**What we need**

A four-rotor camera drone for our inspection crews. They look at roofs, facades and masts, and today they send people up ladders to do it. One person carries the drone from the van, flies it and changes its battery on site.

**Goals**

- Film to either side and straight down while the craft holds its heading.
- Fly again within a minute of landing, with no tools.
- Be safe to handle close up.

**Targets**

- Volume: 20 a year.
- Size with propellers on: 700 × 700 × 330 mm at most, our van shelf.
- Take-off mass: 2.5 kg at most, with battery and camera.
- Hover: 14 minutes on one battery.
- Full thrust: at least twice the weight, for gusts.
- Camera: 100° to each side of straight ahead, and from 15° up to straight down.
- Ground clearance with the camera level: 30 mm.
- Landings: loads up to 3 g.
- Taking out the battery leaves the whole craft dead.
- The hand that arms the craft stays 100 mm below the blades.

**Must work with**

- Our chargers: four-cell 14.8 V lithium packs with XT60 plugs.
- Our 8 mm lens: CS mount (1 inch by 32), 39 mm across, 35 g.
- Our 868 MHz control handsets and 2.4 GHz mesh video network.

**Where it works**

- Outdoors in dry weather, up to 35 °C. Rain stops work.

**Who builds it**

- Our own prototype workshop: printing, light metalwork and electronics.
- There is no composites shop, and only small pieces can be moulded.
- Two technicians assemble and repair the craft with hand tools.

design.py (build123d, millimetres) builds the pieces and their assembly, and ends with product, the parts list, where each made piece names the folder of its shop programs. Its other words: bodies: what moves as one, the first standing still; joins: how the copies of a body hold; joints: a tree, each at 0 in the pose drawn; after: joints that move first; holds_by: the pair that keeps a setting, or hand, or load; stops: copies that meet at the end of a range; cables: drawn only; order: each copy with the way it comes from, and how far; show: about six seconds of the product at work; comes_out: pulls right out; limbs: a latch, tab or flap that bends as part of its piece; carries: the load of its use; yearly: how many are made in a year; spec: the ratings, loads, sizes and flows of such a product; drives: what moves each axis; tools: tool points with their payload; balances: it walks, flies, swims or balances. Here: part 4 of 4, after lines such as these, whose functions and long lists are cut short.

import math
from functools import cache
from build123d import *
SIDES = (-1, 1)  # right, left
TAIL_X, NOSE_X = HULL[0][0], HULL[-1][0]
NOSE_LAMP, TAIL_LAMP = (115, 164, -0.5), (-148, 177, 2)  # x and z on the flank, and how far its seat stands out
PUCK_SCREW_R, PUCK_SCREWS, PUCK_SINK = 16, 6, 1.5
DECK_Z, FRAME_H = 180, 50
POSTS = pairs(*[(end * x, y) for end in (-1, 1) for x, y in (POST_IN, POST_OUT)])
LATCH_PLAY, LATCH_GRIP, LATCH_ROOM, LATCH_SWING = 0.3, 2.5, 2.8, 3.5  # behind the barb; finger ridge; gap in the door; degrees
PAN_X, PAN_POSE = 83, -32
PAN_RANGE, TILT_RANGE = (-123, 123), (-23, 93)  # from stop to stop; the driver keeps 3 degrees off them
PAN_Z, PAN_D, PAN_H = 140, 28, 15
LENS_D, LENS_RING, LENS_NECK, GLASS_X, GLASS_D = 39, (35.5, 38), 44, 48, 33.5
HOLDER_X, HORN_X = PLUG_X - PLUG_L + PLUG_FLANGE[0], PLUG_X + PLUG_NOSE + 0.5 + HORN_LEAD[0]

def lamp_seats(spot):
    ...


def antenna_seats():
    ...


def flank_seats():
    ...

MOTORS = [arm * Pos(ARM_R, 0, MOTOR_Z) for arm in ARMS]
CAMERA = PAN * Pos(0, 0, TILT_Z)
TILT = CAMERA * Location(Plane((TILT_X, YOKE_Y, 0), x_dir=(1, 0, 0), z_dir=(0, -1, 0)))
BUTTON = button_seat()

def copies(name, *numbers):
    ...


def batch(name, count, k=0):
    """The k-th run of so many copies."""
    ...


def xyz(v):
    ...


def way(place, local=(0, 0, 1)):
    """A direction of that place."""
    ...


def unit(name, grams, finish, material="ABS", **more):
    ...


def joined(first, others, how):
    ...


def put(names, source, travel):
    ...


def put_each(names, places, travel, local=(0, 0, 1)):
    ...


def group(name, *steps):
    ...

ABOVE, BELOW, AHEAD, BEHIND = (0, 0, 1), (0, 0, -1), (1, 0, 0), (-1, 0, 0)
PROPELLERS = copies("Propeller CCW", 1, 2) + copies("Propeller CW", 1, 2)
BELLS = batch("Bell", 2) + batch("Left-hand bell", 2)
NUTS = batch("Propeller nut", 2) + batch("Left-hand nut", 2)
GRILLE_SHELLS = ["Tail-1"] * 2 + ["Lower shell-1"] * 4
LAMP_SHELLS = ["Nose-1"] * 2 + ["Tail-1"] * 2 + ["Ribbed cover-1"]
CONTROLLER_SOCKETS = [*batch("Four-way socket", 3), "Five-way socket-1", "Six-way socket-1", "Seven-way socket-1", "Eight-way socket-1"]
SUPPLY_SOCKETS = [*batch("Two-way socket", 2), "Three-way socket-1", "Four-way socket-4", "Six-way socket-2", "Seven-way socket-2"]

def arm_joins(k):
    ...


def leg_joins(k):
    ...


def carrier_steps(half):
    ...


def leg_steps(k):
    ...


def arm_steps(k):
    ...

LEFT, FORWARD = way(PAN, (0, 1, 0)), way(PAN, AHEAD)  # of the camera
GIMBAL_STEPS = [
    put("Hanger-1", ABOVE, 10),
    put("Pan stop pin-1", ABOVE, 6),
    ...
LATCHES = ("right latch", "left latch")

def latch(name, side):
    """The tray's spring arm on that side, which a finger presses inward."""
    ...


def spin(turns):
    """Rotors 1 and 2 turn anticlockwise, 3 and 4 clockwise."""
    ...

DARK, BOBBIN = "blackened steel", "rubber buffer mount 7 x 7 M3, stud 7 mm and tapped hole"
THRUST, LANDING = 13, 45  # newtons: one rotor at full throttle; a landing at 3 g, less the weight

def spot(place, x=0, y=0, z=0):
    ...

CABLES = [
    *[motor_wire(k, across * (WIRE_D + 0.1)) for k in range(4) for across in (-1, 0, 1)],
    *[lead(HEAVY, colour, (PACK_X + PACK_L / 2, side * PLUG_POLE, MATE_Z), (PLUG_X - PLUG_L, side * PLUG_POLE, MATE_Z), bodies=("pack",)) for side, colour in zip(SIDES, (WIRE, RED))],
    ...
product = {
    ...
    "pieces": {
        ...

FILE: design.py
        "Short spacer": unit("nylon spacer 5 x 2.7 x 5", 0.08, "white plastic", "PA6"),
        "Long spacer": unit("nylon spacer 5 x 2.7 x 12", 0.19, "white plastic", "PA6"),
        "Knee pin": {"bought": "ISO2338 2.5x12"},
        "Pan stop pin": {"bought": "ISO2338 2.5x20"},
        "Tilt stop pin": {"bought": "ISO2338 2.5x10"},
        **{name: {"bought": "CLINCH M2.5"} for name in ("Deck nut", "Keel nut", "Roof nut")},
        "Stack nut": {"bought": "CLINCH M3"},
        **{name: {"bought": "INSERT M2.5x4"} for name in ("Belly insert", "Clamp insert")},
        **{name: {"bought": "INSERT M3x4"} for name in ("Antenna insert", "Arm insert", "Stub insert", "Brace insert", "Mount insert", "Leg insert")},
        # Every screw in a metal thread is set with medium thread locker.
        **{name: {"bought": size, "finish": DARK} for size, names in {
            "TAPPING 2.2x6.5": ("Puck screw", "Flank screw", "Lug screw", "Driver screw"),
            "TAPPING 2.2x9.5": ("Mast screw",),
            "ISO7045 M2x4": ("Pan screw", "Tilt screw", "Module screw"),
            "ISO7045 M2x5": ("Lid screw",),
            "ISO7045 M2x6": ("Hanger screw", "Yoke screw"),
            "ISO4762 M2.5x6": ("End screw", "Belly screw", "Radio screw", "Plug screw"),
            "ISO4762 M2.5x10": ("Clamp screw",),
            "ISO4762 M2.5x16": ("Top screw", "Fan screw"),
            "ISO4762 M2.5x25": ("Cover screw",),
            "ISO4762 M2.5x30": ("Computer screw",),
            "ISO4762 M3x6": ("Motor screw",),
            "ISO4762 M4x20": ("Skid screw",),
            "ISO7380 M3x5": ("Arm screw", "Stub screw", "Pod screw", "Mount screw", "Stack screw"),
            "ISO7380 M3x6": ("Frame screw", "Brace screw"),
            "ISO7380 M3x8": ("Leg screw",),
        }.items() for name in names},
    },
    "bodies": {
        "frame": ["Lower plate-1"],
        "pack": ["Battery tray-1", "Battery-1", "Battery plug-1", *batch("Plug screw", 2)],
        **{f"rotor {k + 1}": [BELLS[k], f"Flux ring-{k + 1}", PROPELLERS[k], NUTS[k]] for k in range(4)},
        "hanger": ["Hanger-1", "Pan motor rotor-1", "Tilt motor base-1", "Shaft liner-1", "Yoke bush-1", "Pan stop pin-1", "Tilt stop pin-1", *batch("Hanger screw", 3), *batch("Yoke screw", 4)],
        "camera": [
            *[f"{name}-1" for name in ("Camera case", "Camera lid", "Camera module", "Camera lamp", "Lens barrel", "Focus ring", "Lens glass", "Lens hood", "Tilt motor rotor", "Gimbal sensor")],
            "Shaft liner-2", *batch("Tilt screw", 4), *batch("Lid screw", 4), *batch("Module screw", 4),
        ],
    },

    "joins": [
        *joined("Lower plate-1", batch("Deck nut", 4) + batch("Keel nut", 4), "press"),
        *joined("Upper plate-1", batch("Roof nut", 8) + batch("Stack nut", 4), "press"),
        *joined("Upper plate-1", batch("Wire grommet", 4), "snap"),
        ["Lower plate-1", "Wire grommet-5", "snap"],
        *[[f"Arm carrier-{1 if y < 0 else 2}", standoff, "glue"] for (x, y), standoff in zip(POSTS, batch("Standoff", 8))],
        *[[shell, grille, "glue"] for shell, grille in zip(GRILLE_SHELLS, batch("Vent grille", 6))],
        *[[shell, lamp, "glue"] for shell, lamp in zip(LAMP_SHELLS, batch("Lamp", 5))],
        *joined("Ribbed cover-1", batch("Antenna insert", 2), "press"),
        *joined("Nose-1", batch("Range sensor", 2), "glue"),
        *joined("Lower shell-1", ["Flow sensor-1", "Buzzer-1"], "glue"),
        ["Mast-1", "Navigation module-1", "glue"],
        *joined("Upper plate-1", ["Receiver-1", "Beacon plug-1"], "glue"),
        ["Tail-1", "Receiver antenna-1", "glue"],
        *joined("Leg mount-1", batch("Belly insert", 4) + batch("Mount insert", 4), "press"),
        *joined("Hanger-1", ["Pan stop pin-1", "Tilt stop pin-1"], "press"),
        ["Hanger-1", "Yoke bush-1", "glue"],
        ["Battery tray-1", "Battery-1", "glue"],  # on foam tape; pack and tray are changed as one
        *joined("Flight controller-1", CONTROLLER_SOCKETS, "solder"),
        *joined("Power board-1", [*SUPPLY_SOCKETS, "Battery socket-1"], "solder"),
        *[[damper, holder, "snap"] for damper in batch("Damper", 4) for holder in ("Lower plate-1", "Chin tray-1")],
        *[[pin, washer, "snap"] for pin, washer in zip(batch("Safety pin", 2), batch("Pin washer", 2))],
        *joined("Camera case-1", ["Camera lamp-1", "Gimbal sensor-1"], "glue"),
        ["Lens barrel-1", "Lens glass-1", "glue"],
        *[[motor, liner, "glue"] for motor, liner in zip(("Pan motor rotor-1", "Tilt motor rotor-1"), batch("Shaft liner", 2))],
        *[join for k in range(4) for join in arm_joins(k)],
        *[join for k in range(2) for join in leg_joins(k)],
    ],
    "joints": [
        *[{"name": f"rotor {k + 1}", "type": "hinge", "on": "frame", "moves": f"rotor {k + 1}", "at": xyz(MOTORS[k].position), "axis": [0, 0, 1]} for k in range(4)],
        {"name": "pan", "type": "hinge", "on": "frame", "moves": "hanger", "at": [PAN_X, 0, PAN_Z], "axis": [0, 0, 1], "range": [angle - PAN_POSE for angle in PAN_RANGE]},
        {"name": "tilt", "type": "hinge", "on": "hanger", "moves": "camera", "at": xyz(TILT.position), "axis": LEFT, "range": list(TILT_RANGE)},  # at its lowest the hood is 6 above the floor, so the camera is levelled to land
        {
            "name": "tray", "type": "slide", "on": "frame", "moves": "pack", "at": [TAIL_X, 0, DECK_Z], "axis": list(BEHIND), "range": [0, HORN_X + 1 - TAIL_X],
            "comes_out": True, "after": dict.fromkeys(LATCHES, LATCH_SWING), "holds_by": ["Battery tray-1", "Tail-1"],
        },
    ],
    "stops": [
        *[{"joint": "pan", "at": angle - PAN_POSE, "between": ["Pan stop pin-1", "Chin tray-1"]} for angle in PAN_RANGE],
        *[{"joint": "tilt", "at": angle, "between": ["Tilt stop pin-1", "Camera lid-1"]} for angle in TILT_RANGE],
    ],
    "limbs": [latch(name, side) for name, side in zip(LATCHES, SIDES)],
    "tools": [{"on": "Lens glass-1", "at": xyz(spot(CAMERA, GLASS_X)), "payload_kg": 0}],  # the camera is the payload
    "drives": [  # a rotor hovers at 4,500 rpm and 0.1 N m, and gives 13 N at 6,900 rpm and 0.24 N m; the camera is balanced on its tilt axis
        *[{"joint": f"rotor {k}", "by": [f"Stator core-{k}", f"Flux ring-{k}"], "rated": 0.15, "peak": 0.24, "speed": 48000} for k in range(1, 5)],
        {"joint": "pan", "by": ["Pan motor base-1", "Pan motor rotor-1"], "rated": 0.04, "peak": 0.08, "speed": 120},
        {"joint": "tilt", "by": ["Tilt motor base-1", "Tilt motor rotor-1"], "rated": 0.027, "peak": 0.055, "speed": 120},
    ],
    "cables": CABLES,
    "order": [
        put("Lower plate-1", ABOVE, 10),
        put(batch("Deck nut", 4), ABOVE, 5),
        put(batch("Keel nut", 4), BELOW, 5),
        put("Wire grommet-5", ABOVE, 6),
        put(batch("Standoff", 8), ABOVE, 10),
        put(batch("Frame screw", 8), BELOW, 10),
        group("mount", put("Leg mount-1", ABOVE, 10), put(batch("Mount insert", 4), ABOVE, 8), put(batch("Belly insert", 4), BELOW, 8)),
        put("@mount", BELOW, 20),
        put(batch("Mount screw", 4), ABOVE, 10),
        *carrier_steps(0),
        *carrier_steps(1),
        group("roof", put("Upper plate-1", ABOVE, 10), put(batch("Roof nut", 8) + batch("Stack nut", 4), BELOW, 5), put(batch("Wire grommet", 4), ABOVE, 6)),
        put("@roof", ABOVE, 20),
        put(batch("Frame screw", 8, 1), ABOVE, 10),
        put(batch("Stack spacer", 4), ABOVE, 10),
        put("Speed controller-1", ABOVE, 20),
        *[put([f"Bobbin {part}-{k}" for part in ("stud", "rubber", "nut")], ABOVE, 10) for k in range(1, 5)],
        group("controller", put("Flight controller-1", ABOVE, 10), put(CONTROLLER_SOCKETS, ABOVE, 5)),
        put("@controller", ABOVE, 20),
        put(batch("Stack screw", 4), ABOVE, 20),
        put(["Mesh radio-1", "Receiver-1", "Beacon plug-1"], ABOVE, 10),
        put(batch("Radio screw", 2), ABOVE, 10),
        group("belly", put("Lower shell-1", ABOVE, 10), put(copies("Vent grille", 3, 5), (0, -1, 0), 5), put(copies("Vent grille", 4, 6), (0, 1, 0), 5), put(["Flow sensor-1", "Buzzer-1"], ABOVE, 80)),
        put("@belly", BELOW, 90),
        put(batch("Belly screw", 4), BELOW, 15),
        group("gimbal", *GIMBAL_STEPS),
        put("@gimbal", BELOW, 30),
        put(batch("Safety pin", 2), BELOW, 45),
        put(batch("Pin washer", 2), ABOVE, 5),
        put(batch("Short spacer", 4), ABOVE, 10),
        group("supply", put("Power board-1", ABOVE, 10), put([*SUPPLY_SOCKETS, "Battery socket-1"], ABOVE, 10)),
        put("@supply", AHEAD, 80),
        put(batch("Long spacer", 4), ABOVE, 15),
        put("Computer-1", ABOVE, 20),
        put(batch("Short spacer", 4, 1), ABOVE, 10),
        put("Heat plate-1", ABOVE, 20),
        put(batch("Computer screw", 4), ABOVE, 35),
        put("Fan-1", ABOVE, 10),
        put(batch("Fan screw", 4), ABOVE, 20),
        group(
            "tail", put("Tail-1", ABOVE, 10), put("Vent grille-1", (0, -1, 0), 5), put("Vent grille-2", (0, 1, 0), 5), *put_each(copies("Lamp", 3, 4), lamp_seats(TAIL_LAMP), 8),
            put("Receiver antenna-1", AHEAD, 80), put("Arming button-1", way(BUTTON), 20), put("Button nut-1", way(BUTTON, BELOW), 18),
        ),
        put("@tail", BEHIND, 100),
        put(copies("End screw", 3, 4), BELOW, 25),
        *leg_steps(0),
        *leg_steps(1),
        *[step for k in range(4) for step in arm_steps(k)],
        group("nose", put("Nose-1", ABOVE, 10), put(batch("Range sensor", 2), AHEAD, 15), *put_each(copies("Lamp", 1, 2), lamp_seats(NOSE_LAMP), 8)),
        put("@nose", AHEAD, 70),
        put(copies("End screw", 1, 2), BELOW, 30),
        group(
            "crown", put("Upper shell-1", ABOVE, 10), put("Mast-1", ABOVE, 10), put(batch("Mast screw", 2), BELOW, 15),
            put("Navigation module-1", ABOVE, 10), put("Puck lid-1", ABOVE, 10), put(batch("Puck screw", PUCK_SCREWS), ABOVE, 10),
        ),
        put("@crown", ABOVE, 70),
        put(batch("Top screw", 4), ABOVE, 25),
        *put_each(batch("Flank screw", 4), flank_seats(), 12),
        group(
            "cover", put("Ribbed cover-1", ABOVE, 10), *put_each(batch("Antenna insert", 2), antenna_seats(), 8), *put_each(batch("Antenna", 2), antenna_seats(), 8),
            put("Lamp-5", ABOVE, 8),
        ),
        put("@cover", ABOVE, 55),
        put(batch("Cover screw", 2), ABOVE, 30),
        put(batch("Lug screw", 2), BEHIND, 10),
        *[put([propeller, nut], ABOVE, 25) for propeller, nut in zip(PROPELLERS, NUTS)],
        group("pack", put("Battery tray-1", ABOVE, 10), put(["Battery-1", "Battery plug-1"], ABOVE, 25), put(batch("Plug screw", 2), AHEAD, 20)),
        put("@pack", BEHIND, 240),
    ],
    "show": [
        {"light": True, "seconds": 0.3},
        {"move": {**spin(1), "pan": -PAN_POSE}, "seconds": 1.2},
        {"move": {**spin(4), "tilt": 90}, "seconds": 1.5, "steady": True},
        {"move": {**spin(7), "pan": 100, "tilt": 30}, "seconds": 1.5, "steady": True},
        {"move": {**spin(10), "pan": -40, "tilt": -10}, "seconds": 1.5, "steady": True},
        {"move": {**spin(11), "pan": 0, "tilt": 0}, "seconds": 1},
    ],
    "spec": {
        "grams": 2270,
        "volts": 14.8,
        "loads": [{"on": pod, "newtons": THRUST, "way": ABOVE} for pod in batch("Pod", 4)],
    },
    "carries": [{"on": ["Lower plate-1"], "newtons": LANDING}],
}
